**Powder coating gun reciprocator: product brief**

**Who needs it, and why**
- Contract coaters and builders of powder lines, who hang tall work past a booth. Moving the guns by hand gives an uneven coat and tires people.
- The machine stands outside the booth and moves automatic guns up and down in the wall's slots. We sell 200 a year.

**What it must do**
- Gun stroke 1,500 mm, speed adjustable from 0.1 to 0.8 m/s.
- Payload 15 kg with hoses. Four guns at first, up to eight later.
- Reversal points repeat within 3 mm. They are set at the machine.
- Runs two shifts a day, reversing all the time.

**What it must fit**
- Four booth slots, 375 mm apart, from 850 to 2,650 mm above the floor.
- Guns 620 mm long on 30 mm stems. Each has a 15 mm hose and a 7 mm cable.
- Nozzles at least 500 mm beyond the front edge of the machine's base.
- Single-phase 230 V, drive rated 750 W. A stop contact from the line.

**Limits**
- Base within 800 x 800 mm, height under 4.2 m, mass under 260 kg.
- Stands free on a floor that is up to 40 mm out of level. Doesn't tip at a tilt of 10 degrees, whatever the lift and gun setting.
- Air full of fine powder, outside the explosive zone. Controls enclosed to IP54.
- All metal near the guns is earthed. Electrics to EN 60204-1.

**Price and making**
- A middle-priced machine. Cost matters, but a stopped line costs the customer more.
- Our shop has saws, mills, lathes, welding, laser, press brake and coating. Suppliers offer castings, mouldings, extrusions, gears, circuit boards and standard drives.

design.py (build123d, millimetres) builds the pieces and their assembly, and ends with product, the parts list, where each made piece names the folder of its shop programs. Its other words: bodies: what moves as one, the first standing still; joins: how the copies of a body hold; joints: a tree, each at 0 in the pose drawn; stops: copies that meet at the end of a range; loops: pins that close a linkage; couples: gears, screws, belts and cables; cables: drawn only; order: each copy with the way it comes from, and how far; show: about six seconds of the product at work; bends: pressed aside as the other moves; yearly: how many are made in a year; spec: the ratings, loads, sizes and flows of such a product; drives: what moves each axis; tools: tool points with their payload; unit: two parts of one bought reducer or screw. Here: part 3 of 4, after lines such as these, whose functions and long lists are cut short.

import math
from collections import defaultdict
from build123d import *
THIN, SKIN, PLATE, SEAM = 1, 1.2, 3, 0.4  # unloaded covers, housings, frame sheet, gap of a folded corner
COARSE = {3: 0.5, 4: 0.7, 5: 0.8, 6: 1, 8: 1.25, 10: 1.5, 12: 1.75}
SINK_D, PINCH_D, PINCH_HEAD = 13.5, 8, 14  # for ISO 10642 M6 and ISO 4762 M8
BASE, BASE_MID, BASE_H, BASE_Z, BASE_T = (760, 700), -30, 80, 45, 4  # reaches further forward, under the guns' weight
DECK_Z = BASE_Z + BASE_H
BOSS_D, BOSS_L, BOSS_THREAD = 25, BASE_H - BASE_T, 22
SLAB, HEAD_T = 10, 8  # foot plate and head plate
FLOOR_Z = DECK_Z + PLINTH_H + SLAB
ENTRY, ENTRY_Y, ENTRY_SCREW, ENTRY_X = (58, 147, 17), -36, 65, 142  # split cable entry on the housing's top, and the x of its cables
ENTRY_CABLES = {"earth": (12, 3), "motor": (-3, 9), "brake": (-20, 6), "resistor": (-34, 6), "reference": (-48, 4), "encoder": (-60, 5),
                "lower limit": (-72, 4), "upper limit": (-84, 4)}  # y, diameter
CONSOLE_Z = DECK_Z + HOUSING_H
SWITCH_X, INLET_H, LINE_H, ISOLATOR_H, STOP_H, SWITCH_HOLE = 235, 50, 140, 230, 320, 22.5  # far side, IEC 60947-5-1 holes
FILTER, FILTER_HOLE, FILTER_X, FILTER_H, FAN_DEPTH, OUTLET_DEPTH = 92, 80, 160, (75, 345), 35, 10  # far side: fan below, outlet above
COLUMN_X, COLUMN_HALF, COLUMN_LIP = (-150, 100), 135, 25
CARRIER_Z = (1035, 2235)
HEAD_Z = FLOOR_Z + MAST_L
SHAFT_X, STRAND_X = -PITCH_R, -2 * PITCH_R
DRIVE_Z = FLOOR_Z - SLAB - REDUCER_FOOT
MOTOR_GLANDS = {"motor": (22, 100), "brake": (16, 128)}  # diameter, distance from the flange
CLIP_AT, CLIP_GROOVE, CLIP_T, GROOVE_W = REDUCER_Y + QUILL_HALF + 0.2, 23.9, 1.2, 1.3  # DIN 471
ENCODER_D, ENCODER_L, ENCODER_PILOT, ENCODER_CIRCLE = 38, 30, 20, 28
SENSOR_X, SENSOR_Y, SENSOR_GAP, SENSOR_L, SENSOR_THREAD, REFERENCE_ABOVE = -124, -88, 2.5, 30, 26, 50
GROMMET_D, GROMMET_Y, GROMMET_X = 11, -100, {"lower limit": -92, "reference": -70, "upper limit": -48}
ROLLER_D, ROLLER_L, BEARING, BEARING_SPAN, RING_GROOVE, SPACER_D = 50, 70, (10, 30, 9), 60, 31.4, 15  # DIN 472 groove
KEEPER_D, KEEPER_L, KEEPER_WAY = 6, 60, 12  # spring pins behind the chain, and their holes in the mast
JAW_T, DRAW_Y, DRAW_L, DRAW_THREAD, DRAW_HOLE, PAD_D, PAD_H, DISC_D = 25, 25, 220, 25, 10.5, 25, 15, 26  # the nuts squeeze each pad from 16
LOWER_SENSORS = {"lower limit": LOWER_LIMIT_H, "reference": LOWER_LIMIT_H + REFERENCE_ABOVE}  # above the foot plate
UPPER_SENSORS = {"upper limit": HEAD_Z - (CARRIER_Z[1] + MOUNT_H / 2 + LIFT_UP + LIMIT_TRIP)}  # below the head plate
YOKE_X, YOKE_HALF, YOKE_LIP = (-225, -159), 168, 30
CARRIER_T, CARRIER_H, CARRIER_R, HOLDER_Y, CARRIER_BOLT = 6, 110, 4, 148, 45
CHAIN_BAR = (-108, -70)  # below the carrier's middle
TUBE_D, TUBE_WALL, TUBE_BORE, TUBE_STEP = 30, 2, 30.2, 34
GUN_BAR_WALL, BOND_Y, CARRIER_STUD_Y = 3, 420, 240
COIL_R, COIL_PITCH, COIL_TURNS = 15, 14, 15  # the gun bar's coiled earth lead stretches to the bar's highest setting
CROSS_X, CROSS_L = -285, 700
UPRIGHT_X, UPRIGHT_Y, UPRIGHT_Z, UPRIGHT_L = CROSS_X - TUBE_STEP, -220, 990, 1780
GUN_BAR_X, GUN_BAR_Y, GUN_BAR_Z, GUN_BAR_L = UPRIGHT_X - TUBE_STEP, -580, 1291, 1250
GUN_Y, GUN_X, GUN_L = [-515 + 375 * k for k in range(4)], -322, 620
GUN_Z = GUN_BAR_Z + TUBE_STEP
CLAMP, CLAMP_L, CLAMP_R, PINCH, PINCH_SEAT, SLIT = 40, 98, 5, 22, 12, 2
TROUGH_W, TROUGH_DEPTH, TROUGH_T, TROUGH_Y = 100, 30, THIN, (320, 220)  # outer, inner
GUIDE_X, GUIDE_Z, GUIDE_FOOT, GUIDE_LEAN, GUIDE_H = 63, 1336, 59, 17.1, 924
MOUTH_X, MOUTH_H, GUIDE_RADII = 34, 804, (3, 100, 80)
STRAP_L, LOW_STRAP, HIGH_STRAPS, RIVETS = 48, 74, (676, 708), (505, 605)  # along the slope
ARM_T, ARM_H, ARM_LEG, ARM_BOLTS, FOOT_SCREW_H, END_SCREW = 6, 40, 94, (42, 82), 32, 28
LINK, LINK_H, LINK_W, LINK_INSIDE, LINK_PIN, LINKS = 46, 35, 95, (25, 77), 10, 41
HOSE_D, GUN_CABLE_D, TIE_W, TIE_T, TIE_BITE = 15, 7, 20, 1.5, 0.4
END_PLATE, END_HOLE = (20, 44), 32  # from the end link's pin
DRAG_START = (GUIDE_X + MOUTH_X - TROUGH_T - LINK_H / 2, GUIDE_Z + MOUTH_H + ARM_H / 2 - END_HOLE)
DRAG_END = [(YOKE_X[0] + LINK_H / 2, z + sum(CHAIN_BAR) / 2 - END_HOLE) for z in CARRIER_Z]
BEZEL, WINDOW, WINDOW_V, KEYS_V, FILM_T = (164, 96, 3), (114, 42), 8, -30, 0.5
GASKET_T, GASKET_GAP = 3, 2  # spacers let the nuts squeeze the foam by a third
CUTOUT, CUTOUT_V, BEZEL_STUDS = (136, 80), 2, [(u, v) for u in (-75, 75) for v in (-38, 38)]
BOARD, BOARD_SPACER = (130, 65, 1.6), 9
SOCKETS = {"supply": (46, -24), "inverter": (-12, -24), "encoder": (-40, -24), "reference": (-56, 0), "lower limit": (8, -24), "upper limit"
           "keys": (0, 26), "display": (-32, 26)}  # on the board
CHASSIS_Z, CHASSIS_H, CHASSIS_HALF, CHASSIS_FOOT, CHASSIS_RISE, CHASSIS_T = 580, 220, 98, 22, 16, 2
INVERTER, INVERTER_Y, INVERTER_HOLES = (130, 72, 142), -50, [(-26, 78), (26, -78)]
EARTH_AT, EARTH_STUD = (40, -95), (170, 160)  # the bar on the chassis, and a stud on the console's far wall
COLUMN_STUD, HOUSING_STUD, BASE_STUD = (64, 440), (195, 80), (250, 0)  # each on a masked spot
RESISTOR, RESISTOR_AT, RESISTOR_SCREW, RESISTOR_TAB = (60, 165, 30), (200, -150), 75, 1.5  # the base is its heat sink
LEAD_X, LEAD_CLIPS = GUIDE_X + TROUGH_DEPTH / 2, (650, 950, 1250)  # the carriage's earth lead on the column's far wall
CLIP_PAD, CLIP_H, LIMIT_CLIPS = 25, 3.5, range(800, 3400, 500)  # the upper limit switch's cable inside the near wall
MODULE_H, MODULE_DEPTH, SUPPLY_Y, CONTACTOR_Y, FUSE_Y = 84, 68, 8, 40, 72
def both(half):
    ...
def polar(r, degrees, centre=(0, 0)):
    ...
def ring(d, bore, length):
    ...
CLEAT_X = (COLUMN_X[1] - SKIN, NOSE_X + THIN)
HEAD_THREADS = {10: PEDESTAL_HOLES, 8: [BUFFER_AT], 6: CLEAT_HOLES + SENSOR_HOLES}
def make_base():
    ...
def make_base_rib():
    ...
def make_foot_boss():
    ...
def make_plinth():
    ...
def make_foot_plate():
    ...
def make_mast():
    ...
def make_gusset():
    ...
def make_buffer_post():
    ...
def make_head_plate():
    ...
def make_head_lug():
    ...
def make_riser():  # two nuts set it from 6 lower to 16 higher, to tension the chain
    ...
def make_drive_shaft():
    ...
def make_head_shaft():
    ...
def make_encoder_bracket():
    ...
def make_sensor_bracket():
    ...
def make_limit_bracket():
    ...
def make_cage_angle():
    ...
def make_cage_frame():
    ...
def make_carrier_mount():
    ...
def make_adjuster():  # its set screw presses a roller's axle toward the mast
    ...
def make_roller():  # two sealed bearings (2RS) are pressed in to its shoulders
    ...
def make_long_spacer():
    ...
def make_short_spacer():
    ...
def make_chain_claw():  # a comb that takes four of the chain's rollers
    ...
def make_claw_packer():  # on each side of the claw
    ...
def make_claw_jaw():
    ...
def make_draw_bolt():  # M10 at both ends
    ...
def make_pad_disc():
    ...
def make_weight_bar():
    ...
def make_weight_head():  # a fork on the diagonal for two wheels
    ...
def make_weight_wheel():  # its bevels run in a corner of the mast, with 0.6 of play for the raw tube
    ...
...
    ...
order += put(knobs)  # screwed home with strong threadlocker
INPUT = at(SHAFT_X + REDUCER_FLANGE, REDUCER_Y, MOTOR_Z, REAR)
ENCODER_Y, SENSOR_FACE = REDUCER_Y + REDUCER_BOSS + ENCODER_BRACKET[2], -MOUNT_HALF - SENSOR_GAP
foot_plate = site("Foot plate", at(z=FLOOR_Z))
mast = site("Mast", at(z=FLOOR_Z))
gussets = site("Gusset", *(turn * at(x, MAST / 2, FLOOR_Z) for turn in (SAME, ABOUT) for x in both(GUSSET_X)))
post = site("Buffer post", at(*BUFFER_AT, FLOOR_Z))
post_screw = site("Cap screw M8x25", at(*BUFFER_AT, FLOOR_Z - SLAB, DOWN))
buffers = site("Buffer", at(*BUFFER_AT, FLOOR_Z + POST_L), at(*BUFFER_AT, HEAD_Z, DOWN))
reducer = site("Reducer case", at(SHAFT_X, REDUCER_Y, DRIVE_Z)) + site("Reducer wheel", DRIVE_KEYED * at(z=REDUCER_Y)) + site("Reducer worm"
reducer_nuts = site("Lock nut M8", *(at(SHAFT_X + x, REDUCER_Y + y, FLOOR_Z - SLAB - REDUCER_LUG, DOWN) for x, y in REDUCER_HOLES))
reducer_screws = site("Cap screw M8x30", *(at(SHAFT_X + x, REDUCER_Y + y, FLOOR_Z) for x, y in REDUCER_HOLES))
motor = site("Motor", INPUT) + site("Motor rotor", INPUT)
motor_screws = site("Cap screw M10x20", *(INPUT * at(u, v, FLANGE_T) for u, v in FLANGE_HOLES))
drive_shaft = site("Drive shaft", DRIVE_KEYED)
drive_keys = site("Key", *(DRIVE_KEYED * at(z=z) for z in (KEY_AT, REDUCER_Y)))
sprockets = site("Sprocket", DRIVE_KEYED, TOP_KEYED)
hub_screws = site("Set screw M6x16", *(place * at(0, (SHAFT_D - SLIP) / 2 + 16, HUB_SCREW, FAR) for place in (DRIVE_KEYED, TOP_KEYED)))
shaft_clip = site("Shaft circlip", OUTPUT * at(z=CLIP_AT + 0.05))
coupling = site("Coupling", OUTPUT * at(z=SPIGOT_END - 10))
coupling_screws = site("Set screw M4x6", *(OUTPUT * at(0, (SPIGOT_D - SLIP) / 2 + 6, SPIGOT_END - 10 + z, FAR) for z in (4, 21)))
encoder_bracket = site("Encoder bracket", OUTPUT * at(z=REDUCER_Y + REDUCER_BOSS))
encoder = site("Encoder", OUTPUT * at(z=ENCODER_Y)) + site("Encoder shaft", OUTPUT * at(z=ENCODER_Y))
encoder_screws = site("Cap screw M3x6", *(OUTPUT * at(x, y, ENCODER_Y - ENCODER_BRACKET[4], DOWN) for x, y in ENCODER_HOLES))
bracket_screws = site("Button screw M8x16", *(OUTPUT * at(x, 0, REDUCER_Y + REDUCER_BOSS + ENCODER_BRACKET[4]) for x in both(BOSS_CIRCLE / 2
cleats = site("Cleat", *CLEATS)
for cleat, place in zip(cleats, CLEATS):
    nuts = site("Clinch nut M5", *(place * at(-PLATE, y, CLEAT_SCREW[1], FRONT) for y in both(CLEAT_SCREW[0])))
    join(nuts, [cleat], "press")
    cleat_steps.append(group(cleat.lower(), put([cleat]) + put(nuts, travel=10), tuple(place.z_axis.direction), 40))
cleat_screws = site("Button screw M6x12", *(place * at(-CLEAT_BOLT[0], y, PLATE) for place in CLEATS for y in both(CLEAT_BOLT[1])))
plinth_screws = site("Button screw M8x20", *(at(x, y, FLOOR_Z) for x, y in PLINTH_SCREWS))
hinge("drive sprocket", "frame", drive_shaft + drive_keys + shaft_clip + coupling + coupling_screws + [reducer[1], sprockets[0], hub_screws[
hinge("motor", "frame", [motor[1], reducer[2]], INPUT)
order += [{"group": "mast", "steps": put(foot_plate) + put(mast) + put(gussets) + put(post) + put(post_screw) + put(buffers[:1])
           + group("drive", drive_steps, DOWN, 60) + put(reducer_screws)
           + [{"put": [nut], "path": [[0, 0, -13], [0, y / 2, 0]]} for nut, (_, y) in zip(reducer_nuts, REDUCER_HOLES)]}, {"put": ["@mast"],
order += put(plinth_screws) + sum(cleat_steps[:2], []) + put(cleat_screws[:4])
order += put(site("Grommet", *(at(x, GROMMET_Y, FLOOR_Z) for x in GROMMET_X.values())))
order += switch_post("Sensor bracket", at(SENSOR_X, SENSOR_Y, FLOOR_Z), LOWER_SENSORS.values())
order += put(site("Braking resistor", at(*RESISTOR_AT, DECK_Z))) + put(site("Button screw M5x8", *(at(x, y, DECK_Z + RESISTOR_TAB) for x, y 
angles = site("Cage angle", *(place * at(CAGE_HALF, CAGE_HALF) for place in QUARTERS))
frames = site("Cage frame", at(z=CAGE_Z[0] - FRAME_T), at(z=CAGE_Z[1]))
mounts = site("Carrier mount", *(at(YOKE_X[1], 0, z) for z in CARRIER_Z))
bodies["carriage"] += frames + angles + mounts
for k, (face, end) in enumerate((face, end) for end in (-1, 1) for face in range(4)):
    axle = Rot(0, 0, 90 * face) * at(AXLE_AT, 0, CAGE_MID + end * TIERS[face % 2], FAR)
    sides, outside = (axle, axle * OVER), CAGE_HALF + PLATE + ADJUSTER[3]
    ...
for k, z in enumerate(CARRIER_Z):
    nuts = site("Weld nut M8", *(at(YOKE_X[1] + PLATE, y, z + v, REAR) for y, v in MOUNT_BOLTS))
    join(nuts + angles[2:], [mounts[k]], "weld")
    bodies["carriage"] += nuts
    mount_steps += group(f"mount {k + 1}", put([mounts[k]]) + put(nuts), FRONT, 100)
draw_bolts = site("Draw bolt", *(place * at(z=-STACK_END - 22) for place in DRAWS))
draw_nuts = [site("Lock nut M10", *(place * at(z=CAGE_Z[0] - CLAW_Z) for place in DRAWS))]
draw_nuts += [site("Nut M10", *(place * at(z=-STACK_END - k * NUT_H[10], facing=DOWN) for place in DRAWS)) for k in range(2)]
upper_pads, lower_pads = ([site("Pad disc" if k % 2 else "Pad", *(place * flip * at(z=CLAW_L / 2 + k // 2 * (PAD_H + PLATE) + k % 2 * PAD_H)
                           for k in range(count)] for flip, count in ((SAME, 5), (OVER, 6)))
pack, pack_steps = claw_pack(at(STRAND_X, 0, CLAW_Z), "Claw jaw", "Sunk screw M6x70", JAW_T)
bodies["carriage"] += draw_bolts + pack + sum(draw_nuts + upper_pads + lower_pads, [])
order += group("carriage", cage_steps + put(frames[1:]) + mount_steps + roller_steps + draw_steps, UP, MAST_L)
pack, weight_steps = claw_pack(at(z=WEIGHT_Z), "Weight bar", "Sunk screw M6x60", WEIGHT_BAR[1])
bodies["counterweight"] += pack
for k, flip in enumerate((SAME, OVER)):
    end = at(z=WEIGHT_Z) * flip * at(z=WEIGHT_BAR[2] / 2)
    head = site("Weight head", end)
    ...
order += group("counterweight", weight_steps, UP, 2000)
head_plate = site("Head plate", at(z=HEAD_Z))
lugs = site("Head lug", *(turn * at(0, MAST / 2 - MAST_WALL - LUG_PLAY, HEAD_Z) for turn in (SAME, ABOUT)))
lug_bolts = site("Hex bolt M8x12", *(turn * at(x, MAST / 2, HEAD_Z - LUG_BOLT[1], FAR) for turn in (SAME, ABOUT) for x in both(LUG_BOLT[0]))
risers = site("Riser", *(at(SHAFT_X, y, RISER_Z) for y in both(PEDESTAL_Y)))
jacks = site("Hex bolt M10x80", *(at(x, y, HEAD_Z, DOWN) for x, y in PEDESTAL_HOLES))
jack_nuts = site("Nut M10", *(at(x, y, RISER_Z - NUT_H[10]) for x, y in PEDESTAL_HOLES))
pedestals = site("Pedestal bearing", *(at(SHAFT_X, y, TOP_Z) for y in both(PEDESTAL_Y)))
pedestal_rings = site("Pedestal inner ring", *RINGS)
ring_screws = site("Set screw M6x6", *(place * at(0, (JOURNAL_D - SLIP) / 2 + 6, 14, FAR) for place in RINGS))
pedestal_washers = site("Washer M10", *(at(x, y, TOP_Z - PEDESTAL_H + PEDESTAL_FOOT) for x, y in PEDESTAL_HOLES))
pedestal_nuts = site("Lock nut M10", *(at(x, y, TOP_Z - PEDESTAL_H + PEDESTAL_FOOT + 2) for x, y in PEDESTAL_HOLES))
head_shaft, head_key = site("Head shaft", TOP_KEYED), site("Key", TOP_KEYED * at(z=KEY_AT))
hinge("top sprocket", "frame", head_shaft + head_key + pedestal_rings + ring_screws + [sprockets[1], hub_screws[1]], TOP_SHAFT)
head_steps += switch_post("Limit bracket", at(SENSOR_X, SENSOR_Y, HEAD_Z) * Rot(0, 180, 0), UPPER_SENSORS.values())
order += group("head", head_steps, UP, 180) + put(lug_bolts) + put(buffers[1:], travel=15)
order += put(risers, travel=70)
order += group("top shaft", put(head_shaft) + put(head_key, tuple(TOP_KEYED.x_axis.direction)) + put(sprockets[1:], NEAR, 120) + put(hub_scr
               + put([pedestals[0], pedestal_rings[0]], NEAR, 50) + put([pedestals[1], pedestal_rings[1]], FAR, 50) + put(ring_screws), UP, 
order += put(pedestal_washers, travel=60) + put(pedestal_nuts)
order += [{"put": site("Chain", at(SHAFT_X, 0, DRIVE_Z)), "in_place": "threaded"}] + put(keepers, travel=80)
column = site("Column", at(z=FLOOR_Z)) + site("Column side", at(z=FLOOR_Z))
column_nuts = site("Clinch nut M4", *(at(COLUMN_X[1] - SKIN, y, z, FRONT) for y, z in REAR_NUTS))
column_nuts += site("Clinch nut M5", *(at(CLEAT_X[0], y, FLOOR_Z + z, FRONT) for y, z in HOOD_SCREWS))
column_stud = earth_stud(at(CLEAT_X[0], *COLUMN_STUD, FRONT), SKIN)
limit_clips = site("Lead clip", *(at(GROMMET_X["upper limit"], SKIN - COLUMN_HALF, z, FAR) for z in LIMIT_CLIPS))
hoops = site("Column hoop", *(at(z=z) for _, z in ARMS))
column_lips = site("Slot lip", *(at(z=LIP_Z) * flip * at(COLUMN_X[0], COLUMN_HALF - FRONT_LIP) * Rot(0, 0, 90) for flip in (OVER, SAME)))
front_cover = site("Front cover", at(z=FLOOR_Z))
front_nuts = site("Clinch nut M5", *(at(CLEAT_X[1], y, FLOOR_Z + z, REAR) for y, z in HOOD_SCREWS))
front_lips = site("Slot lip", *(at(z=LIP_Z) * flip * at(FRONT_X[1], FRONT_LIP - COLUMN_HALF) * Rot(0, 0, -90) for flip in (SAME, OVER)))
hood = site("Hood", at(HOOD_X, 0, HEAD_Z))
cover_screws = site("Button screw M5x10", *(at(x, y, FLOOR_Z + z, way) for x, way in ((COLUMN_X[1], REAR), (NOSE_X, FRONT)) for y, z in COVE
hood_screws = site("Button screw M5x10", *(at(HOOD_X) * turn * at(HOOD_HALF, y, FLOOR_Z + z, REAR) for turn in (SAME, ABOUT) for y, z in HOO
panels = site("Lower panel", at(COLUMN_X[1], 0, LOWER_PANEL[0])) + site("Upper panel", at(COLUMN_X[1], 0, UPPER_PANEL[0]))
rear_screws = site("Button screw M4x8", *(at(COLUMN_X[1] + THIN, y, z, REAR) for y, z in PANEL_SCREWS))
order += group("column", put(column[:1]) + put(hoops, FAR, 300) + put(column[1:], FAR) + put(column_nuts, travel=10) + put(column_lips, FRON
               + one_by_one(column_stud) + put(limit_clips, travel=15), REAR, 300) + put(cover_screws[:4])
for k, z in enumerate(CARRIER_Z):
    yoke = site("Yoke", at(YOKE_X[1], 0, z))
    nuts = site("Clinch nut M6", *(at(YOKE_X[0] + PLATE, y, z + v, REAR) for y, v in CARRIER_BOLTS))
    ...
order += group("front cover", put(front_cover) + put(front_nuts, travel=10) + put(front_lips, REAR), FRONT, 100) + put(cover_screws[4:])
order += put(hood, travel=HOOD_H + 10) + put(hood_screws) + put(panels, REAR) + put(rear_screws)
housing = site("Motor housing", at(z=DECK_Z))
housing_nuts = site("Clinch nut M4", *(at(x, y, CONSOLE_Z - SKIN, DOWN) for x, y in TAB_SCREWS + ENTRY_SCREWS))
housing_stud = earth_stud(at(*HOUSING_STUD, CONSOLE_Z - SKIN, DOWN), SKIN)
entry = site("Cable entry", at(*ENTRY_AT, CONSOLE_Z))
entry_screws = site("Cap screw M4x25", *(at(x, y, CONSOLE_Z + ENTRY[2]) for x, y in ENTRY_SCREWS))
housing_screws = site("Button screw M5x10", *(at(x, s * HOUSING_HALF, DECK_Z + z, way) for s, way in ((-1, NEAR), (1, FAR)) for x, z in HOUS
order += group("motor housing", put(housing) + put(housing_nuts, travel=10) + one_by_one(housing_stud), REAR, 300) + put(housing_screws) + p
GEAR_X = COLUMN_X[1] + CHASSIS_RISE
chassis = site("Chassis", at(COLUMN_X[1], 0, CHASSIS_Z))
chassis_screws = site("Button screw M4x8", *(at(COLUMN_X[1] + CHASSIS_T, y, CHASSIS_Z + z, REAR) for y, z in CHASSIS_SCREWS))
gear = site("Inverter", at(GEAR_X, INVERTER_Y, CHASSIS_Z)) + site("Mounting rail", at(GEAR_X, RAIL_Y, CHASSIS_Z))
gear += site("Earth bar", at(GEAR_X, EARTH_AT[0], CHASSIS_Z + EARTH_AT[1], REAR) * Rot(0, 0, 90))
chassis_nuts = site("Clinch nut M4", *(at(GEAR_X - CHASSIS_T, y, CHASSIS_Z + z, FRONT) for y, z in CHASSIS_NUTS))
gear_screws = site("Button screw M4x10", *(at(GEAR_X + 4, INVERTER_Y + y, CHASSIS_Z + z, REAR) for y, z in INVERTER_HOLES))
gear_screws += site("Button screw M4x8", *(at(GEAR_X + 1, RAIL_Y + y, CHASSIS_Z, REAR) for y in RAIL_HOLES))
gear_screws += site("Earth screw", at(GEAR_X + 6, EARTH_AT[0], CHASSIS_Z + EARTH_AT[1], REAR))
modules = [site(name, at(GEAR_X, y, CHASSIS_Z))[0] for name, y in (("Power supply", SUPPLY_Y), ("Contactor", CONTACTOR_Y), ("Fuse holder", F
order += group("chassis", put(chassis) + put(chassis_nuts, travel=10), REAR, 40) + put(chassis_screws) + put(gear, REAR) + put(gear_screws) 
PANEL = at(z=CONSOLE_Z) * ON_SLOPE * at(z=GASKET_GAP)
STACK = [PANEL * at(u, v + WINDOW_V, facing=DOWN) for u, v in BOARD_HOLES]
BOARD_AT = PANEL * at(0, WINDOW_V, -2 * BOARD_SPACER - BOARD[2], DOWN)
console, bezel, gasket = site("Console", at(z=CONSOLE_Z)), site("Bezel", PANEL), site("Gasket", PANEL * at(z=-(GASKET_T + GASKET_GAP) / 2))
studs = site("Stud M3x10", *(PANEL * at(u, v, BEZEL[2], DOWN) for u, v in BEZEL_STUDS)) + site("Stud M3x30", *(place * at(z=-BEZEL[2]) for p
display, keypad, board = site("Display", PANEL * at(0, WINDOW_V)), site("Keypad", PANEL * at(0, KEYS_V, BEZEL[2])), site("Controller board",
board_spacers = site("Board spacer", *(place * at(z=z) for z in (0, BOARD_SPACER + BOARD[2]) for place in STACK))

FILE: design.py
board_nuts = site("Nut M3", *(place * at(z=2 * (BOARD_SPACER + BOARD[2])) for place in STACK))
film = site("Window film", PANEL * at(0, WINDOW_V, BEZEL[2]))
bezel_spacers = site("Bezel spacer", *(PANEL * at(u, v, facing=DOWN) for u, v in BEZEL_STUDS))
bezel_nuts = site("Nut M3", *(PANEL * at(u, v, -GASKET_GAP - SKIN, DOWN) for u, v in BEZEL_STUDS))
SWITCHES = [("Mains inlet", "Inlet nut", INLET_H), ("Line stop socket", "Inlet nut", LINE_H), ("Isolator handle", "Isolator", ISOLATOR_H), ("Stop button", "Stop contacts", STOP_H)]
switch_fronts = [site(name, at(SWITCH_X, COLUMN_HALF, CONSOLE_Z + z, FAR))[0] for name, _, z in SWITCHES]
switch_backs = [site(name, at(SWITCH_X, COLUMN_HALF - SKIN, CONSOLE_Z + z, NEAR))[0] for _, name, z in SWITCHES]
console_stud = earth_stud(at(EARTH_STUD[0], COLUMN_HALF, CONSOLE_Z + EARTH_STUD[1], FAR), SKIN)
filters = [site(name, at(FILTER_X, COLUMN_HALF, CONSOLE_Z + z, FAR))[0] for name, z in zip(("Filter fan", "Outlet filter"), FILTER_H)]
console_seal = site("Console seal", at(z=CONSOLE_Z))
console_screws = site("Button screw M4x8", *(at(COLUMN_X[1] + SKIN, y, z, REAR) for y, z in CONSOLE_SCREWS), *(at(x, y, CONSOLE_Z + SKIN) for x, y in TAB_SCREWS))
join(studs, bezel, "press")
join(filters, console, "snap")
join(console_seal, console, "glue")
join(keypad + film, bezel, "glue")
panel_steps = (put(bezel) + put(studs, -1) + put(keypad + film) + put(gasket, -1) + put(bezel_spacers) + put(board_spacers[:4]) + put(display, -1) + put(board_spacers[4:])
               + put(board) + put(board_nuts))
order += group("console", put(console) + group("panel", panel_steps, tuple(PANEL.z_axis.direction), 50) + put(bezel_nuts)
               + put(switch_fronts) + put(switch_backs) + one_by_one(console_stud) + put(filters, travel=50) + put(console_seal, FRONT, 200), REAR, 260) + put(console_screws)

# Hose guides: each is two TIG welded troughs, riveted side by side, on two arms
for s, way, flip in ((-1, NEAR, OVER), (1, FAR, SAME)):
    arms = site("Guide arm", *(at(x, s * COLUMN_HALF, z) * flip for x, z in ARMS))
    arm_screws = site("Button screw M5x16", *(at(x, s * (COLUMN_HALF + ARM_T), z, way) for x, z in ARM_SCREWS))
    guide, guide_steps = at(GUIDE_X, s * sum(TROUGH_Y) / 2, GUIDE_Z), []
    for side, high_strap in zip((-1, 1), HIGH_STRAPS):
        trough = guide * at(y=side * TROUGH_W / 2)
        floor = site("Trough floor", trough)
        cheek = site("Trough cheek", guide * at(y=side * (TROUGH_W - TROUGH_T / 2)))
        middle = site("Middle cheek", guide * at(y=side * TROUGH_T / 2))
        straps = site("Strap", *(trough * on_guide(along, TROUGH_DEPTH) for along in (LOW_STRAP, high_strap)))
        join(floor + straps, cheek, "weld")
        join(floor + straps, middle, "weld")
        guide_steps += group(floor[0].lower(), put(floor) + put(cheek, (0, side, 0)) + put(middle, (0, -side, 0)) + put(straps, REAR), (0, side, 0), 40)
    rivets = site("Rivet", *(guide * on_guide(along, TROUGH_DEPTH / 2) * at(y=TROUGH_T, facing=FAR) for along in RIVETS))
    foot_screws = site("Button screw M5x8", *(at(GUIDE_X + TROUGH_T, s * y + d, GUIDE_Z + FOOT_SCREW_H, REAR) for y in TROUGH_Y for d in both(END_SCREW)))
    order += put(arms, way) + put(arm_screws) + group("near guide" if s < 0 else "far guide", guide_steps + put(rivets, travel=15), way, 220) + put(foot_screws)

# Carriers with their cross bars
PINCH_SCREW = at(-PINCH, 0, PINCH_SEAT)
cross_bars = site("Cross bar", *(at(CROSS_X, -CROSS_L / 2, z, FAR) for z in CARRIER_Z))
for name, z, bar in zip(("Lower carrier", "Upper carrier"), CARRIER_Z, cross_bars):
    plate = site(name, at(YOKE_X[0], 0, z))
    holders = site("Bar holder", *(at(CROSS_X, y, z) for y in both(HOLDER_Y)))
    holder_screws = site("Sunk screw M6x20", *(at(YOKE_X[0] - 0.05, y, z + v, REAR) for y, v in HOLDER_SCREWS))
    plate_screws = site("Button screw M6x16", *(at(YOKE_X[0] - CARRIER_T, y, z + v, FRONT) for y, v in CARRIER_BOLTS))
    pinches = site("Pinch screw", *(at(CROSS_X, y, z) * PINCH_SCREW for y in both(HOLDER_Y)))
    join(holders, [bar], "clamp")
    bodies["carriage"] += plate + holders + holder_screws + plate_screws + pinches + [bar]
    order += group(name.lower(), put(plate) + put(holders, FRONT) + put(holder_screws), FRONT, 40) + put(plate_screws) + put([bar], NEAR, CROSS_L) + put(pinches)

# Drag chains: the outer pair serves the lower carrier, the inner pair the upper
DRAG_CHAINS = [(f"{side} {name}", tier, s * TROUGH_Y[tier]) for tier, name in ((1, "inner"), (0, "outer")) for side, s in (("near", -1), ("far", 1))]
DRAG_BENDS = [drag_bends(tier, 0) for tier in (0, 1)]
loops = []
for name, tier, y in DRAG_CHAINS:
    pins, (end_x, end_z) = drag_pins(tier, 0), DRAG_END[tier]
    fixed = site("Drag chain fixed end", at(DRAG_START[0], y, DRAG_START[1] + LINK))
    fixed_screws = site("Button screw M5x12", *(at(DRAG_START[0] + LINK_INSIDE[0] / 2, y + d, DRAG_START[1] + END_HOLE, FRONT) for d in both(END_SCREW)))
    moving = site("Drag chain moving end", at(end_x, y, end_z) * Rot(0, 180, 0))
    moving_screws = site("Button screw M5x20", *(at(end_x - LINK_INSIDE[0] / 2, y + d, end_z + END_HOLE, REAR) for d in both(END_SCREW)))
    moving_nuts = site("Lock nut M5", *(at(YOKE_X[0] - CARRIER_T, y + d, end_z + END_HOLE, FRONT) for d in both(END_SCREW)))
    links = site("Drag chain link", *(at(x, y, z) * Rot(0, angle, 0) for (x, z), angle in zip(pins, drag_angles(tier, 0))))
    bodies["carriage"] += moving + moving_screws + moving_nuts
    on = "frame"
    for k, (link, (x, z), bent) in enumerate(zip(links, pins, DRAG_BENDS[tier])):
        hinge(f"{name} {k}", on, [link], at(x, y, z, FAR), range=[-1 - bent, 36 - bent], limp=True)
        on = f"{name} {k}"
    loops.append({"between": [on, "carriage"], "at": [end_x, y, end_z], "axis": FAR})
    order += put(fixed, FRONT, 50) + put(fixed_screws) + put(moving, REAR) + put(moving_screws) + put(moving_nuts, travel=15)
    order += [{"put": [link], "in_place": "opened"} for link in links]  # bought snapped together, as one length

# Upright, gun bar and guns, in cross clamps
CLAMPS = [at(CROSS_X - TUBE_STEP / 2, UPRIGHT_Y, z) * Rot(0, 180, 0) for z in CARRIER_Z]
CLAMPS += [at(UPRIGHT_X - TUBE_STEP / 2, UPRIGHT_Y, GUN_BAR_Z), *(at(GUN_BAR_X, y, GUN_BAR_Z + TUBE_STEP / 2) * Rot(0, -90, 0) for y in GUN_Y)]
clamps = site("Cross clamp", *CLAMPS)
clamp_screws = site("Pinch screw", *(place * end * PINCH_SCREW for place in CLAMPS for end in CLAMP_ENDS))
upright = site("Upright", at(UPRIGHT_X, UPRIGHT_Y, UPRIGHT_Z))
gun_bar = site("Gun bar", at(GUN_BAR_X, GUN_BAR_Y, GUN_BAR_Z, FAR))
guns = site("Spray gun", *(at(GUN_X, y, GUN_Z, FRONT) for y in GUN_Y))
# Every clamp slides and turns on its tubes once slackened, and the hoses are then dressed anew. Only the gun bar's height is a joint
join(clamps[:2], cross_bars, "clamp")
join(clamps[:2], upright, "clamp")
join(clamps[2:], gun_bar, "clamp")
join(clamps[3:], guns, "clamp")
bodies["carriage"] += clamps[:2] + clamp_screws[:4] + upright
bodies["gun bar"] = clamps[2:] + clamp_screws[4:] + gun_bar + guns
GUN_SETTING = (CARRIER_Z[0] + CLAMP - GUN_BAR_Z, CARRIER_Z[1] - CLAMP - GUN_BAR_Z)
joints.append({"name": "gun height", "type": "slide", "on": "carriage", "moves": "gun bar", "at": [UPRIGHT_X, UPRIGHT_Y, GUN_BAR_Z], "axis": UP,
               "range": GUN_SETTING, "holds_by": [clamps[2], upright[0]]})
order += group("upright", put(upright) + put(clamps[2:3], DOWN, 400) + put(clamps[:1], DOWN, 100) + put(clamps[1:2], UP, 600), NEAR, 200)
order += put(clamp_screws[:4] + clamp_screws[5:6])
order += group("gun bar", put(gun_bar) + one_by_one(clamps[4:], FAR, 850), FAR, GUN_BAR_L) + put(clamps[3:4], NEAR, 100)
order += put(guns, FRONT, 80) + put(clamp_screws[4:5] + clamp_screws[6:])
# Carriers, holders, clamps and tubes are bare aluminium and the yokes' seats are masked, so every joint of the carriage conducts to these two studs
bond = earth_stud(at(GUN_BAR_X, BOND_Y, GUN_BAR_Z + TUBE_D / 2), TUBE_D, "Bonding screw")
CARRIER_STUD = Vector(YOKE_X[0], CARRIER_STUD_Y, CARRIER_Z[0] + sum(CHAIN_BAR) / 2)
carrier_stud = earth_stud(at(*CARRIER_STUD, REAR), CARRIER_T)
bodies["carriage"] += carrier_stud
bodies["gun bar"] += bond
order += one_by_one(bond + carrier_stud)
for piece, tubes, length in (("Cross bar", cross_bars, CROSS_L), ("Upright", upright, UPRIGHT_L), ("Gun bar", gun_bar, GUN_BAR_L)):
    for tube, place in zip(tubes, PLACES[piece]):
        plugs = site("Gun bar plug" if tubes is gun_bar else "Tube plug", place * OVER, place * at(z=length))
        join(plugs, [tube], "press")
        bodies["gun bar" if tubes is gun_bar else "carriage"] += plugs
        order += put(plugs)

# ---------------------------------------------------------------- wiring and hoses
def wire(d, colour, *points):
    """A lead in the fixed housings, round its corners at 3.5 diameters."""
    points = [Vector(p) for p in points]
    ways = [(b - a).normalized() for a, b in zip(points, points[1:])]
    route = [(points[0], ways[0])]
    for p, a, b in zip(points[1:], ways, ways[1:]):
        setback = 3.5 * d * math.tan(math.radians(a.get_angle(b) / 2))
        route += [(p - a * setback, a), (p + b * setback, b)]
    return {"d": d, "finish": f"{colour} plastic", "through": [["frame", list(p), list(way)] for p, way in [*route, (points[-1], ways[-1])]]}


def twin(d, colours, *points):
    return [wire(d, colour, *(Vector(p) + Vector(shift, 0, 0) for p in points)) for colour, shift in zip(colours, both(4))]


def plug(socket, rise=35, along=0):
    """The last two points of a lead that plugs into the board."""
    return [(BOARD_AT * at(SOCKETS[socket][0] + along, SOCKETS[socket][1], z)).position for z in (rise, BOARD[2])]


def on_panel(*points):
    return [(PANEL * at(*p)).position for p in points]


FLOOR_RUNS = {-1: [(-660, -500, 9), (-600, -645, 9), (-455, -785, 9), (-290, -812, 10), (-120, -745, 10), (-10, -630, 15), (95, -510, 95), (138, -450, 180),
                   (168, -355, 420), (152, -330, 715), (104, -322, 1025), (79, -320, 1315)],
              1: [(-500, 560, 8), (-150, 560, 8), (110, 500, 25), (265, 410, 180), (320, 375, 415), (255, 345, 660), (165, 325, 965), (86, 320, 1270)]}
TIED = {-1: (1, 3, 5, 7, 8, 9, 10, 11), 1: (4, 5, 6, 7)}  # the places of each run that have a cable tie


def floor_run(s):
    """One side's bundle from the floor up to its trough: each place, its direction, and the way in which the hoses lie side by side."""
    run = [Vector(p) for p in (*FLOOR_RUNS[s], (GUIDE_X + TROUGH_DEPTH / 2, s * TROUGH_Y[0], GUIDE_Z))]
    for before, p, after in zip([run[0], *run], run, run[1:]):
        way = after - before
        way = (Vector(way.X, way.Y, 0) if p.Z < HOSE_D else way).normalized()
        yield p, way, (way.cross(Vector(UP)) if p.Z < DECK_Z else Vector(FAR) - way * way.Y).normalized()


def to_carrier(s, across):
    """Up one side's outer trough and through its drag chain."""
    y, chain, out = s * (TROUGH_Y[0] + across), "far outer" if s > 0 else "near outer", TROUGH_DEPTH / 2
    route = [("frame", (GUIDE_X + out, y, GUIDE_Z + z), UP) for z in (0, GUIDE_FOOT - 20)]
    start = (at(GUIDE_X, y, GUIDE_Z) * on_guide(20, out))
    route.append(("frame", start.position, start.z_axis.direction))
    _, rear_r, front_r = GUIDE_RADII
    rear_x = GUIDE_LINE[2][0] - rear_r * math.tan(math.radians(45 + GUIDE_LEAN / 2))
    for x, r, turns in ((rear_x, rear_r, (-GUIDE_LEAN, 35, 90)), (MOUTH_X + front_r, front_r, (135, 180))):
        for turn in turns:
            (u, v), (du, dv) = polar(r + out, turn, (GUIDE_X + x, GUIDE_Z + GUIDE_H - r)), polar(1, turn + 90)
            route.append(("frame", (u, y, v), (du, 0, dv)))
    pins = [Vector(x, y, z) for x, z in drag_pins(0, 0)]
    route += [(f"{chain} {k}", (a + b) / 2, (b - a) / LINK) for k, (a, b) in enumerate(zip(pins, pins[1:]))]
    return route + [("carriage", pins[-1] + Vector(0, 0, 70), UP)]


def lead(d, finish, route):
    return {"d": d, "finish": finish, "through": [[body, list(p), list(way)] for body, p, way in route]}


def gun_line(gun_y, d, finish, across, above):
    s = 1 if gun_y > 0 else -1
    route = [("frame", p + side * s * across + way * edge, way) for k, (p, way, side) in enumerate(floor_run(s)) for edge in (both(TIE_W / 2) if k in TIED[s] else [0])]
    route += to_carrier(s, across)
    leaves, enters = route[-1][1], Vector(GUN_X, gun_y, GUN_Z + above)
    bow = Vector(CROSS_X + 45, (leaves.Y + 2 * gun_y) / 3, GUN_Z - 110)
    route += [("gun bar", bow, (Vector(CROSS_X + 25, gun_y, GUN_Z) - leaves).normalized()),
              ("gun bar", enters, FRONT), ("gun bar", enters + Vector(FRONT) * 30, FRONT)]
    return lead(d, finish, route)


def earth_leads():
    """From the console's stud up the column's far wall, under the guide's foot and beside the hoses to the lower carrier, and on to the gun bar"""
    y, z, across = COLUMN_HALF + CLIP_H, CONSOLE_Z + EARTH_STUD[1], -26
    on_wall = [((EARTH_STUD[0], y, z), FRONT), ((LEAD_X, y, LEAD_CLIPS[0] - 20), UP), ((LEAD_X, y, LEAD_CLIPS[-1] + 20), UP),
               ((LEAD_X, y + 30, GUIDE_Z - 20), FAR), ((LEAD_X, TROUGH_Y[0] + across - 20, GUIDE_Z - 20), FAR)]
    to_stud = [("carriage", CARRIER_STUD + Vector(10, 27, 65), NEAR), ("carriage", CARRIER_STUD + Vector(3, 0, 0), DOWN)]
    helix, quarters = Edge.make_helix(COIL_PITCH, COIL_TURNS * COIL_PITCH, COIL_R, (GUN_BAR_X - COIL_R, BOND_Y - 2 * COIL_R, CARRIER_Z[0])), 4 * COIL_TURNS
    coil = [("carriage", helix @ (k / quarters), helix % (k / quarters)) for k in range(quarters + 1)]
    return [lead(3, "green plastic", [*(("frame", *place) for place in on_wall), *to_carrier(1, across), *to_stud]),
            lead(3, "green plastic", [("carriage", CARRIER_STUD - Vector(CARRIER_T + 5, 0, 0), FAR), *coil,
                                      ("gun bar", (GUN_BAR_X, BOND_Y, GUN_BAR_Z - TUBE_D / 2 - 5), UP)])]


def entering(name, colour, below, low, high, above):
    """A cable that rises through the entry between two heights, with its corners below and above."""
    y, d = ENTRY_CABLES[name]
    return wire(d, colour, *below, (ENTRY_X, y, low), (ENTRY_X, y, high), *above)


def switch_cable(name, z, low, lane, *across):
    """From an inductive switch down the column's near wall, through its grommet and the entry, and up a lane beside the inverter to the board."""
    x, wall = GROMMET_X[name], SKIN + CLIP_H - COLUMN_HALF
    below = [(SENSOR_X, SENSOR_FACE - SENSOR_L, z), (SENSOR_X, wall, z), (SENSOR_X + 20, wall, z - 25), (x, wall, z - 45), (x, wall, FLOOR_Z + 80),
             (x, GROMMET_Y, FLOOR_Z + 30), (x, GROMMET_Y, low)]
    return entering(name, "black", below, low, 412, [(lane, -105, 460), (lane, -105, 700), *across, *plug(name)])


lead_clips = site("Lead clip", *(at(LEAD_X, COLUMN_HALF, z, FAR) for z in LEAD_CLIPS))
join(lead_clips, column[1:], "glue")
order += put(lead_clips, travel=15)
ties = site("Cable tie", *(Plane(p, -side, way).location for s in (-1, 1) for k, (p, way, side) in enumerate(floor_run(s)) if k in TIED[s]))
order += [{"put": [tie], "in_place": "tied"} for tie in ties]

MAINS, LOW_VOLTS = ("brown", "blue"), ("red", "black")
TERMINAL_X, MODULE_TOP, MODULE_FOOT = GEAR_X + 36, CHASSIS_Z + MODULE_H / 2, CHASSIS_Z - MODULE_H / 2
INVERTER_TOP, INVERTER_FOOT, EARTH_Z = CHASSIS_Z + INVERTER[2] / 2, CHASSIS_Z - INVERTER[2] / 2, CHASSIS_Z + EARTH_AT[1]
SWITCH_BACK, INLET_BACK = COLUMN_HALF - SKIN - 48, COLUMN_HALF - 22
INLET_Z, LINE_Z, ISOLATOR_Z, STOP_Z, FAN_Z = (CONSOLE_Z + z for z in (INLET_H, LINE_H, ISOLATOR_H, STOP_H, FILTER_H[0]))
GLAND = {name: (INPUT * at(-65, -108, z)).position for name, (_, z) in MOTOR_GLANDS.items()}
EARTH_X, STUD_Z, ENCODER_LEAD_Y = GEAR_X + 6, CONSOLE_Z + EARTH_STUD[1], ENCODER_Y + ENCODER_L - 8
RESISTOR_LEAD = Vector(RESISTOR_AT[0] + 18, RESISTOR_AT[1] + RESISTOR_SCREW - 8, DECK_Z + 20)

# 230 V, 10 A: inlet, isolator, slow fuse, then the 24 V supply and, through the contactor, the inverter (1.5 mm2).
# 3 x 230 V, 3.4 A, 5.1 A peak: inverter to motor, screened 4 x 1 mm2 with its earth. The motor has its own fan.
# 230 V, 0.15 A: from behind the contactor, through the inverter's brake relay, to the brake's fast rectifier in the motor's terminal box (2 x 0.75 mm2).
# Its springs close the brake at rest, on a stop, on a trip of the inverter and when the mains fail.
# 390 V DC, 2.6 A peak: the inverter's chopper to the braking resistor (3 x 1 mm2), which takes 1 kW at a reversal and 55 W on average.
# 24 V, 0.6 A, from the rail supply (0.4 A used): the filter fan, the board, the reference switch (J4), both limit switches (J8, J9), and the contactor's coil.
# The coil lies behind the line stop socket (fence, booth and conveyor contacts in series) and the stop button; either cuts the drive and closes the brake.
# J1 also reads that coil: after a stop the board drops its run signals, and only a key starts the lift again.
# Each limit switch, or a break in its cable, opens the run line of its own direction by a transistor that the processor can't override.
# 5 V, 0.5 A, from the board's converter: processor, encoder (J3), keys (J5) and display (J6). J2 gives the inverter up, down and speed (0 to 5 V), and reads its fault output.
# Earth: inlet to the earth bar on the chassis, and on to inverter, motor, resistor, console, column, motor housing, base, lower carrier and gun bar.
# Mast, front cover, hood, rear panels and hose guides are bonded at their screws, where the faces that meet are masked from the coating.
# The guns' hoses and cables come from their own controllers.
cables = [
    *twin(3, MAINS, (SWITCH_X, INLET_BACK, INLET_Z + 3), (SWITCH_X, 65, INLET_Z + 3), (SWITCH_X, 65, ISOLATOR_Z - 12), (SWITCH_X, SWITCH_BACK, ISOLATOR_Z - 12)),
    *twin(3, MAINS, (SWITCH_X, SWITCH_BACK, ISOLATOR_Z + 12), (SWITCH_X, 50, ISOLATOR_Z + 12), (210, 50, 505), (TERMINAL_X, FUSE_Y, 505), (TERMINAL_X, FUSE_Y, MODULE_FOOT)),
    *twin(3, MAINS, (TERMINAL_X, FUSE_Y, MODULE_TOP), (TERMINAL_X, FUSE_Y, 645), (TERMINAL_X, CONTACTOR_Y + 6, 645), (TERMINAL_X, CONTACTOR_Y + 6, MODULE_TOP)),
    *twin(3, MAINS, (135, FUSE_Y, MODULE_TOP), (135, FUSE_Y, 660), (135, SUPPLY_Y, 660), (135, SUPPLY_Y, MODULE_TOP)),
    *twin(3, MAINS, (TERMINAL_X, CONTACTOR_Y + 6, MODULE_FOOT), (TERMINAL_X, CONTACTOR_Y + 6, 470), (180, -25, 470), (180, -25, INVERTER_FOOT)),
    wire(3, "green", (SWITCH_X, INLET_BACK, INLET_Z - 5), (SWITCH_X, 56, INLET_Z - 5), (170, 56, EARTH_Z), (EARTH_X, 56, EARTH_Z)),
    wire(3, "green", (EARTH_X, 22, EARTH_Z), (205, 22, EARTH_Z), (205, -25, EARTH_Z), (205, -25, INVERTER_FOOT)),
    wire(3, "green", (EARTH_X, 70, EARTH_Z), (160, 70, EARTH_Z), (192, 88, EARTH_Z), (192, 88, STUD_Z), (EARTH_STUD[0], COLUMN_HALF - 12, STUD_Z)),
    wire(3, "green", (EARTH_X, COLUMN_STUD[0], EARTH_Z), (138, COLUMN_STUD[0], EARTH_Z), (138, *COLUMN_STUD), (CLEAT_X[0] + 12, *COLUMN_STUD)),
    wire(3, "green", (EARTH_X, 76, EARTH_Z), (150, 76, EARTH_Z), (*HOUSING_STUD, 430), (*HOUSING_STUD, CONSOLE_Z - SKIN + 12)),
    entering("earth", "green", [(*BASE_STUD, DECK_Z - BASE_T + 12), (*BASE_STUD, 320)], 350, EARTH_Z, [(EARTH_X, ENTRY_CABLES["earth"][0], EARTH_Z)]),
    entering("motor", "grey", [GLAND["motor"]], 350, 420, [(205, INVERTER_Y, 465), (205, INVERTER_Y, INVERTER_FOOT)]),
    entering("brake", "grey", [GLAND["brake"], GLAND["brake"] + Vector(0, 0, 20)], 360, 420, [(190, -62, 470), (190, -62, INVERTER_FOOT)]),
    entering("resistor", "white", [RESISTOR_LEAD, RESISTOR_LEAD + Vector(0, 40, 0), RESISTOR_LEAD + Vector(0, 40, 145)], 350, 420, [(175, -74, 470), (175, -74, INVERTER_FOOT)]),
    wire(2, "red", (138, SUPPLY_Y, MODULE_FOOT), (138, SUPPLY_Y, 505), (222, SUPPLY_Y, 505), (222, 90, LINE_Z), (SWITCH_X - 4, INLET_BACK, LINE_Z)),
    wire(2, "red", (SWITCH_X + 4, INLET_BACK, LINE_Z), (255, 70, LINE_Z), (255, 60, STOP_Z - 10), (SWITCH_X, SWITCH_BACK, STOP_Z - 10)),
    wire(2, "red", (SWITCH_X, SWITCH_BACK, STOP_Z + 10), (SWITCH_X, 34, STOP_Z + 10), (TERMINAL_X, 34, STOP_Z - 20), (TERMINAL_X, 34, MODULE_TOP)),
    wire(2, "black", (128, 28, MODULE_FOOT), (128, 28, 520), (128, SUPPLY_Y, 520), (128, SUPPLY_Y, MODULE_FOOT)),
    *(wire(2, colour, (x, SUPPLY_Y + 5, MODULE_FOOT), (x, SUPPLY_Y + 5, 512), (x, 84, FAN_Z + 34), (x, COLUMN_HALF - FAN_DEPTH, FAN_Z + 34)) for colour, x in zip(LOW_VOLTS, (124, 132))),
    *(wire(2, colour, (TERMINAL_X, SUPPLY_Y + y, MODULE_FOOT), (TERMINAL_X, SUPPLY_Y + y, 520), (198, SUPPLY_Y + y, 520), (198, SUPPLY_Y + y, 700), *plug("supply", along=y))
      for colour, y in zip(LOW_VOLTS, (-2.5, 0))),
    wire(2, "red", (TERMINAL_X + 8, 28, MODULE_TOP), (TERMINAL_X + 8, 28, 700), *plug("supply", along=2.5)),
    wire(5, "grey", (190, INVERTER_Y, INVERTER_TOP), (190, INVERTER_Y, 690), *plug("inverter")),
    entering("encoder", "grey", [(SHAFT_X + ENCODER_D / 2 + 8, ENCODER_LEAD_Y, DRIVE_Z), (80, ENCODER_LEAD_Y, DRIVE_Z), (80, ENCODER_LEAD_Y, 350), (80, -60, 350)],
             350, 412, [(156, -105, 460), (156, -105, 700), *plug("encoder")]),
    switch_cable("reference", FLOOR_Z + LOWER_SENSORS["reference"], 320, 170),
    switch_cable("lower limit", FLOOR_Z + LOWER_SENSORS["lower limit"], 310, 142, (142, 8, 735)),
    switch_cable("upper limit", HEAD_Z - UPPER_SENSORS["upper limit"], 335, 128, (128, 24, 735)),
    wire(0.5, "grey", *on_panel((0, KEYS_V, BEZEL[2]), (0, KEYS_V, -40)), *plug("keys", 20)),
    wire(1, "grey", *on_panel((SOCKETS["display"][0], WINDOW_V - BOARD[1] / 2, -10), (SOCKETS["display"][0], -33, -10), (SOCKETS["display"][0], -33, -40)), *plug("display", 20)),
    *earth_leads(),
    *(gun_line(y, HOSE_D, "#626266 plastic", s * HOSE_D, -5) for y, s in zip(GUN_Y, (1, -1, -1, 1))),
    *(gun_line(y, GUN_CABLE_D, "black rubber", s * (GUN_CABLE_D + 0.2) / 2, GUN_CABLE_D) for y, s in zip(GUN_Y, (1, -1, -1, 1))),
]


def stroke(start, end, speed, step=90):
    """The lift at a steady speed, with the drag chains unrolling and the rollers turning."""
    count = math.ceil(abs(end - start) / step)
    for lift in (start + (end - start) * (k + 1) / count for k in range(count)):
        bends = [drag_bends(tier, lift) for tier in (0, 1)]
        links = {f"{name} {k}": round(bends[tier][k] - DRAG_BENDS[tier][k], 3) for name, tier, _ in DRAG_CHAINS for k in range(1, LINKS) if k != LINKS // 2}
        yield {"move": {"lift": lift, **links, **{name: round(lift * rate, 1) for name, rate in rolling.items()}}, "seconds": abs(end - start) / count / speed, "steady": True}


def thread(d, start, end, male=False, pitch=None):
    return {"male": male, "d": d, "pitch": pitch or COARSE[d], "from": list(start), "to": list(end)}


def made(folder, material, finish, **more):
    return {"folder": folder, "material": material, "finish": finish, **more}


def bought(name, material, finish, grams, *threads):
    return {"bought": name, "material": material, "finish": finish, "grams": grams, **({"threads": list(threads)} if threads else {})}


def copies(piece, shape):
    return [place * shape for place in PLACES[piece]]


if __name__ == "__main__":
    assembly = Compound(children=[
        *copies("Base", make_base()),  # Base
        *copies("Base rib", make_base_rib()),  # Base rib
        *copies("Foot boss", make_foot_boss()),  # Foot boss
        *copies("Plinth", make_plinth()),  # Plinth
        *copies("Foot plate", make_foot_plate()),  # Foot plate
        *copies("Mast", make_mast()),  # Mast
        *copies("Gusset", make_gusset()),  # Gusset
        *copies("Buffer post", make_buffer_post()),  # Buffer post
        *copies("Head plate", make_head_plate()),  # Head plate
        *copies("Head lug", make_head_lug()),  # Head lug
        *copies("Riser", make_riser()),  # Riser
        *copies("Drive shaft", make_drive_shaft()),  # Drive shaft
        *copies("Head shaft", make_head_shaft()),  # Head shaft
        *copies("Encoder bracket", make_encoder_bracket()),  # Encoder bracket
        *copies("Sensor bracket", make_sensor_bracket()),  # Sensor bracket
        *copies("Limit bracket", make_limit_bracket()),  # Limit bracket
        *copies("Cage angle", make_cage_angle()),  # Cage angle
        *copies("Cage frame", make_cage_frame()),  # Cage frame
        *copies("Carrier mount", make_carrier_mount()),  # Carrier mount
        *copies("Adjuster", make_adjuster()),  # Adjuster
        *copies("Roller", make_roller()),  # Roller
        *copies("Long spacer", make_long_spacer()),  # Long spacer
        *copies("Short spacer", make_short_spacer()),  # Short spacer
        *copies("Chain claw", make_chain_claw()),  # Chain claw
        *copies("Claw packer", make_claw_packer()),  # Claw packer
        *copies("Claw jaw", make_claw_jaw()),  # Claw jaw
        *copies("Draw bolt", make_draw_bolt()),  # Draw bolt
        *copies("Pad disc", make_pad_disc()),  # Pad disc
        *copies("Weight bar", make_weight_bar()),  # Weight bar
        *copies("Weight head", make_weight_head()),  # Weight head
        *copies("Weight wheel", make_weight_wheel()),  # Weight wheel
        *copies("Wheel spacer", make_wheel_spacer()),  # Wheel spacer
        *copies("Yoke", make_yoke()),  # Yoke
        *copies("Lower carrier", make_lower_carrier()),  # Lower carrier
        *copies("Upper carrier", make_upper_carrier()),  # Upper carrier
        *copies("Bar holder", make_bar_holder()),  # Bar holder
        *copies("Cross clamp", make_cross_clamp()),  # Cross clamp
        *copies("Cross bar", make_cross_bar()),  # Cross bar
        *copies("Upright", make_upright()),  # Upright
        *copies("Gun bar", make_gun_bar()),  # Gun bar
        *copies("Column", make_column()),  # Column
        *copies("Column side", make_column_side()),  # Column side
        *copies("Column hoop", make_column_hoop()),  # Column hoop

        *copies("Front cover", make_front_cover()),  # Front cover
        *copies("Slot lip", make_slot_lip()),  # Slot lip
        *copies("Cleat", make_cleat()),  # Cleat
        *copies("Hood", make_hood()),  # Hood
        *copies("Lower panel", make_lower_panel()),  # Lower panel
        *copies("Upper panel", make_upper_panel()),  # Upper panel
        *copies("Motor housing", make_motor_housing()),  # Motor housing
        *copies("Console", make_console()),  # Console
        *copies("Bezel", make_bezel()),  # Bezel
        *copies("Window film", make_window_film()),  # Window film
        *copies("Gasket", make_gasket()),  # Gasket
        *copies("Controller board", make_board()),  # Controller board
        *copies("Chassis", make_chassis()),  # Chassis
        *copies("Trough floor", make_trough_floor()),  # Trough floor
        *copies("Trough cheek", make_trough_cheek()),  # Trough cheek
        *copies("Middle cheek", make_middle_cheek()),  # Middle cheek
        *copies("Strap", make_strap()),  # Strap
        *copies("Guide arm", make_guide_arm()),  # Guide arm
        *copies("Motor", make_motor()),  # Motor
        *copies("Motor rotor", make_motor_rotor()),  # Motor rotor
        *copies("Reducer case", make_reducer_case()),  # Reducer case
        *copies("Reducer wheel", make_reducer_wheel()),  # Reducer wheel
        *copies("Reducer worm", make_reducer_worm()),  # Reducer worm
        *copies("Sprocket", make_sprocket()),  # Sprocket
        *copies("Chain", make_chain()),  # Chain
        *copies("Pedestal bearing", make_pedestal()),  # Pedestal bearing
        *copies("Pedestal inner ring", make_pedestal_ring()),  # Pedestal inner ring
        *copies("Coupling", make_coupling()),  # Coupling
        *copies("Encoder", make_encoder()),  # Encoder
        *copies("Encoder shaft", make_encoder_shaft()),  # Encoder shaft
        *copies("Proximity switch", make_proximity_switch()),  # Proximity switch
        *copies("Buffer", make_buffer()),  # Buffer
        *copies("Pad", ring(PAD_D, DRAW_HOLE, PAD_H)),  # Pad
        *copies("Levelling foot", make_foot()),  # Levelling foot
        *copies("Star knob", make_knob()),  # Star knob
        *copies("Drag chain link", make_drag_link()),  # Drag chain link
        *copies("Drag chain fixed end", make_fixed_end()),  # Drag chain fixed end
        *copies("Drag chain moving end", make_moving_end()),  # Drag chain moving end
        *copies("Cable tie", make_cable_tie()),  # Cable tie
        *copies("Lead clip", make_lead_clip()),  # Lead clip
        *copies("Grommet", make_grommet()),  # Grommet
        *copies("Tube plug", make_tube_plug(TUBE_WALL)),  # Tube plug
        *copies("Gun bar plug", make_tube_plug(GUN_BAR_WALL)),  # Gun bar plug
        *copies("Spray gun", make_gun()),  # Spray gun
        *copies("Display", make_display()),  # Display
        *copies("Keypad", make_keypad()),  # Keypad
        *copies("Inverter", make_inverter()),  # Inverter
        *copies("Braking resistor", make_resistor()),  # Braking resistor
        *copies("Filter fan", make_filter(FAN_DEPTH, fan=True)),  # Filter fan
        *copies("Outlet filter", make_filter(OUTLET_DEPTH)),  # Outlet filter
        *copies("Console seal", make_console_seal()),  # Console seal
        *copies("Cable entry", make_cable_entry()),  # Cable entry
        *copies("Mounting rail", make_rail()),  # Mounting rail
        *copies("Power supply", make_module(18)),  # Power supply
        *copies("Contactor", make_module(36)),  # Contactor
        *copies("Fuse holder", make_module(18)),  # Fuse holder
        *copies("Earth bar", make_earth_bar()),  # Earth bar
        *copies("Stop button", make_stop_button()),  # Stop button
        *copies("Stop contacts", make_switch_body(30, 40)),  # Stop contacts
        *copies("Isolator handle", make_isolator_handle()),  # Isolator handle
        *copies("Isolator", make_switch_body(44, 44)),  # Isolator
        *copies("Mains inlet", make_inlet(3)),  # Mains inlet
        *copies("Line stop socket", make_inlet(2)),  # Line stop socket
        *copies("Inlet nut", make_nut(22, 5, 27)),  # Inlet nut
        *copies("Board spacer", ring(6, 3.2, BOARD_SPACER)),  # Board spacer
        *copies("Bezel spacer", ring(6, 3.2, GASKET_GAP)),  # Bezel spacer
        *copies("Key", make_key()),  # Key
        *copies("Keeper pin", ring(KEEPER_D, KEEPER_D - 1.5, KEEPER_L)),  # Keeper pin
        *copies("Shaft circlip", make_circlip(31, CLIP_GROOVE)),  # Shaft circlip
        *copies("Retaining ring", make_circlip(RING_GROOVE, 26)),  # Retaining ring
        *copies("Shoulder screw", make_shoulder_screw()),  # Shoulder screw
        *copies("Weld nut M8", make_weld_nut()),  # Weld nut M8
        *copies("Roller bearing outer", ring(30, 16.4, 9)),  # Roller bearing outer
        *copies("Roller bearing inner", ring(16.4, 10, 9)),  # Roller bearing inner
        *copies("Wheel bearing outer", ring(19, 10.2, 6)),  # Wheel bearing outer
        *copies("Wheel bearing inner", ring(10.2, 6, 6)),  # Wheel bearing inner
        *copies("Button screw M4x8", make_button_screw(4, 8)),  # Button screw M4x8
        *copies("Button screw M4x10", make_button_screw(4, 10)),  # Button screw M4x10
        *copies("Button screw M5x8", make_button_screw(5, 8)),  # Button screw M5x8
        *copies("Button screw M5x10", make_button_screw(5, 10)),  # Button screw M5x10
        *copies("Button screw M5x12", make_button_screw(5, 12)),  # Button screw M5x12
        *copies("Button screw M5x16", make_button_screw(5, 16)),  # Button screw M5x16
        *copies("Button screw M5x20", make_button_screw(5, 20)),  # Button screw M5x20
        *copies("Button screw M6x12", make_button_screw(6, 12)),  # Button screw M6x12
        *copies("Button screw M6x16", make_button_screw(6, 16)),  # Button screw M6x16
        *copies("Button screw M8x16", make_button_screw(8, 16)),  # Button screw M8x16
        *copies("Button screw M8x20", make_button_screw(8, 20)),  # Button screw M8x20
        *copies("Earth screw", make_button_screw(4, 12)),  # Earth screw
        *copies("Bonding screw", make_cap_screw(4, 35)),  # Bonding screw
        *copies("Cap screw M3x6", make_cap_screw(3, 6)),  # Cap screw M3x6
        *copies("Cap screw M4x25", make_cap_screw(4, 25)),  # Cap screw M4x25
        *copies("Cap screw M8x25", make_cap_screw(8, 25)),  # Cap screw M8x25
        *copies("Cap screw M8x30", make_cap_screw(8, 30)),  # Cap screw M8x30
        *copies("Cap screw M8x55", make_cap_screw(8, 55)),  # Cap screw M8x55
        *copies("Cap screw M10x20", make_cap_screw(10, 20)),  # Cap screw M10x20
        *copies("Hex bolt M10x80", make_hex_bolt(10, 80)),  # Hex bolt M10x80
        *copies("Pinch screw", make_cap_screw(PINCH_D, 30)),  # Pinch screw
        *copies("Sunk screw M6x20", make_sunk_screw(20)),  # Sunk screw M6x20
        *copies("Sunk screw M6x60", make_sunk_screw(60)),  # Sunk screw M6x60
        *copies("Sunk screw M6x70", make_sunk_screw(70)),  # Sunk screw M6x70
        *copies("Hex bolt M8x12", make_hex_bolt(8, 12)),  # Hex bolt M8x12
        *copies("Axle bolt", make_hex_bolt(10, 120)),  # Axle bolt
        *copies("Set screw M4x6", make_set_screw(4, 6)),  # Set screw M4x6
        *copies("Set screw M5x20", make_set_screw(5, 20)),  # Set screw M5x20
        *copies("Set screw M6x6", make_set_screw(6, 6)),  # Set screw M6x6
        *copies("Set screw M6x16", make_set_screw(6, 16)),  # Set screw M6x16
        *copies("Nut M3", make_nut(3)),  # Nut M3
        *copies("Earth nut", make_earth_nut()),  # Earth nut
        *copies("Nut M5", make_nut(5)),  # Nut M5
        *copies("Lock nut M5", make_nut(5, insert=1.5)),  # Lock nut M5
        *copies("Lock nut M8", make_nut(8, insert=2.4)),  # Lock nut M8
        *copies("Nut M10", make_nut(10)),  # Nut M10
        *copies("Lock nut M10", make_nut(10, insert=3)),  # Lock nut M10
        *copies("Thin nut M12", make_nut(12, THIN_NUT_H)),  # Thin nut M12
        *copies("Thin nut M12x1", make_nut(12, THIN_NUT_H)),  # Thin nut M12x1
        *copies("Washer M10", ring(20, 10.5, 2)),  # Washer M10
        *copies("Clinch nut M4", make_clinch_nut(4)),  # Clinch nut M4
        *copies("Clinch nut M5", make_clinch_nut(5)),  # Clinch nut M5
        *copies("Clinch nut M6", make_clinch_nut(6)),  # Clinch nut M6
        *copies("Stud M3x10", make_stud(3, 10)),  # Stud M3x10
        *copies("Stud M3x30", make_stud(3, 30)),  # Stud M3x30
        *copies("Rivet", make_rivet()),  # Rivet
    ])

STEEL, SHEET, FREE_CUTTING, ALUMINIUM, ALU_SHEET = "mild steel S235", "steel DC01", "free-cutting steel 11SMnPb30", "aluminium 6061-T6", "aluminium 5052-H32"
STRONG = "structural steel S355"
WHITE, ORANGE, GREY, ZINC, BLACKENED = "#e4e4e8 paint", "#e8941a paint", "#aeb6c0 paint", "zinc steel", "blackened steel"
REDUCER_NAME = "worm reducer size 63, 10:1, input IEC 80 B5, hollow output 25"
MOTOR_NAME = "three-phase brake motor IEC 80 B5, IP55, 4 poles, 230 V 750 W, 1400 rpm, with key and spring-applied brake 7 N m"
PEDESTAL_NAME, ENCODER_NAME = "pedestal bearing UCP204", "incremental encoder 38 mm, IP65, 5 V, two open-collector channels, 500 pulses"
DRAG_NAME = "drag chain 25 x 77, pitch 46, R75, with end links"
STOP_NAME, ISOLATOR_NAME = "emergency stop switch 22 mm, latching, 24 V 3 A, IP65 with panel gasket", "lockable isolator switch, two poles, 230 V 20 A, IP65 with panel gasket"

product = {
    "name": "Powder coating gun reciprocator",
    "yearly": 200,
    "pieces": {
        "Base": made("base", STEEL, WHITE),
        "Base rib": made("base_rib", STEEL, WHITE),
        "Foot boss": made("foot_boss", STEEL, WHITE, threads=[thread(12, (0, 0, 0), (0, 0, BOSS_THREAD))]),
        "Plinth": made("plinth", STEEL, WHITE),
        "Foot plate": made("foot_plate", STEEL, WHITE),
        "Mast": made("mast", STEEL, "steel"),
        "Gusset": made("gusset", STEEL, WHITE),
        "Buffer post": made("buffer_post", FREE_CUTTING, ZINC),
        "Head plate": made("head_plate", STEEL, ZINC, threads=[thread(d, (x, y, 0), (x, y, HEAD_T)) for d, places in HEAD_THREADS.items() for x, y in places]),
        "Head lug": made("head_lug", STEEL, ZINC),
        "Riser": made("riser", STEEL, ZINC),
        "Drive shaft": made("drive_shaft", "steel C45", BLACKENED),
        "Head shaft": made("head_shaft", "steel C45", BLACKENED),
        "Encoder bracket": made("encoder_bracket", SHEET, ZINC),
        "Sensor bracket": made("sensor_bracket", SHEET, ZINC),
        "Limit bracket": made("limit_bracket", SHEET, ZINC),
        "Cage angle": made("cage_angle", STEEL, ZINC),
        "Cage frame": made("cage_frame", STEEL, ZINC),
        "Carrier mount": made("carrier_mount", STEEL, ZINC),
        "Adjuster": made("adjuster", STEEL, ZINC),
        "Roller": made("roller", "acetal (POM)", "white plastic"),
        "Long spacer": made("long_spacer", FREE_CUTTING, ZINC),
        "Short spacer": made("short_spacer", FREE_CUTTING, ZINC),
        "Chain claw": made("chain_claw", "steel C45", BLACKENED),
        "Claw packer": made("claw_packer", STEEL, ZINC),
        "Claw jaw": made("claw_jaw", ALUMINIUM, "aluminium"),
        "Draw bolt": made("draw_bolt", "steel C45", ZINC),
        "Pad disc": made("pad_disc", STEEL, ZINC),
        "Weight bar": made("weight_bar", STEEL, ZINC),
        "Weight head": made("weight_head", STEEL, BLACKENED),
        "Weight wheel": made("weight_wheel", "acetal (POM)", "white plastic"),
        "Wheel spacer": made("wheel_spacer", FREE_CUTTING, BLACKENED),
        "Yoke": made("yoke", STEEL, GREY),
        "Lower carrier": made("lower_carrier", ALU_SHEET, "aluminium"),
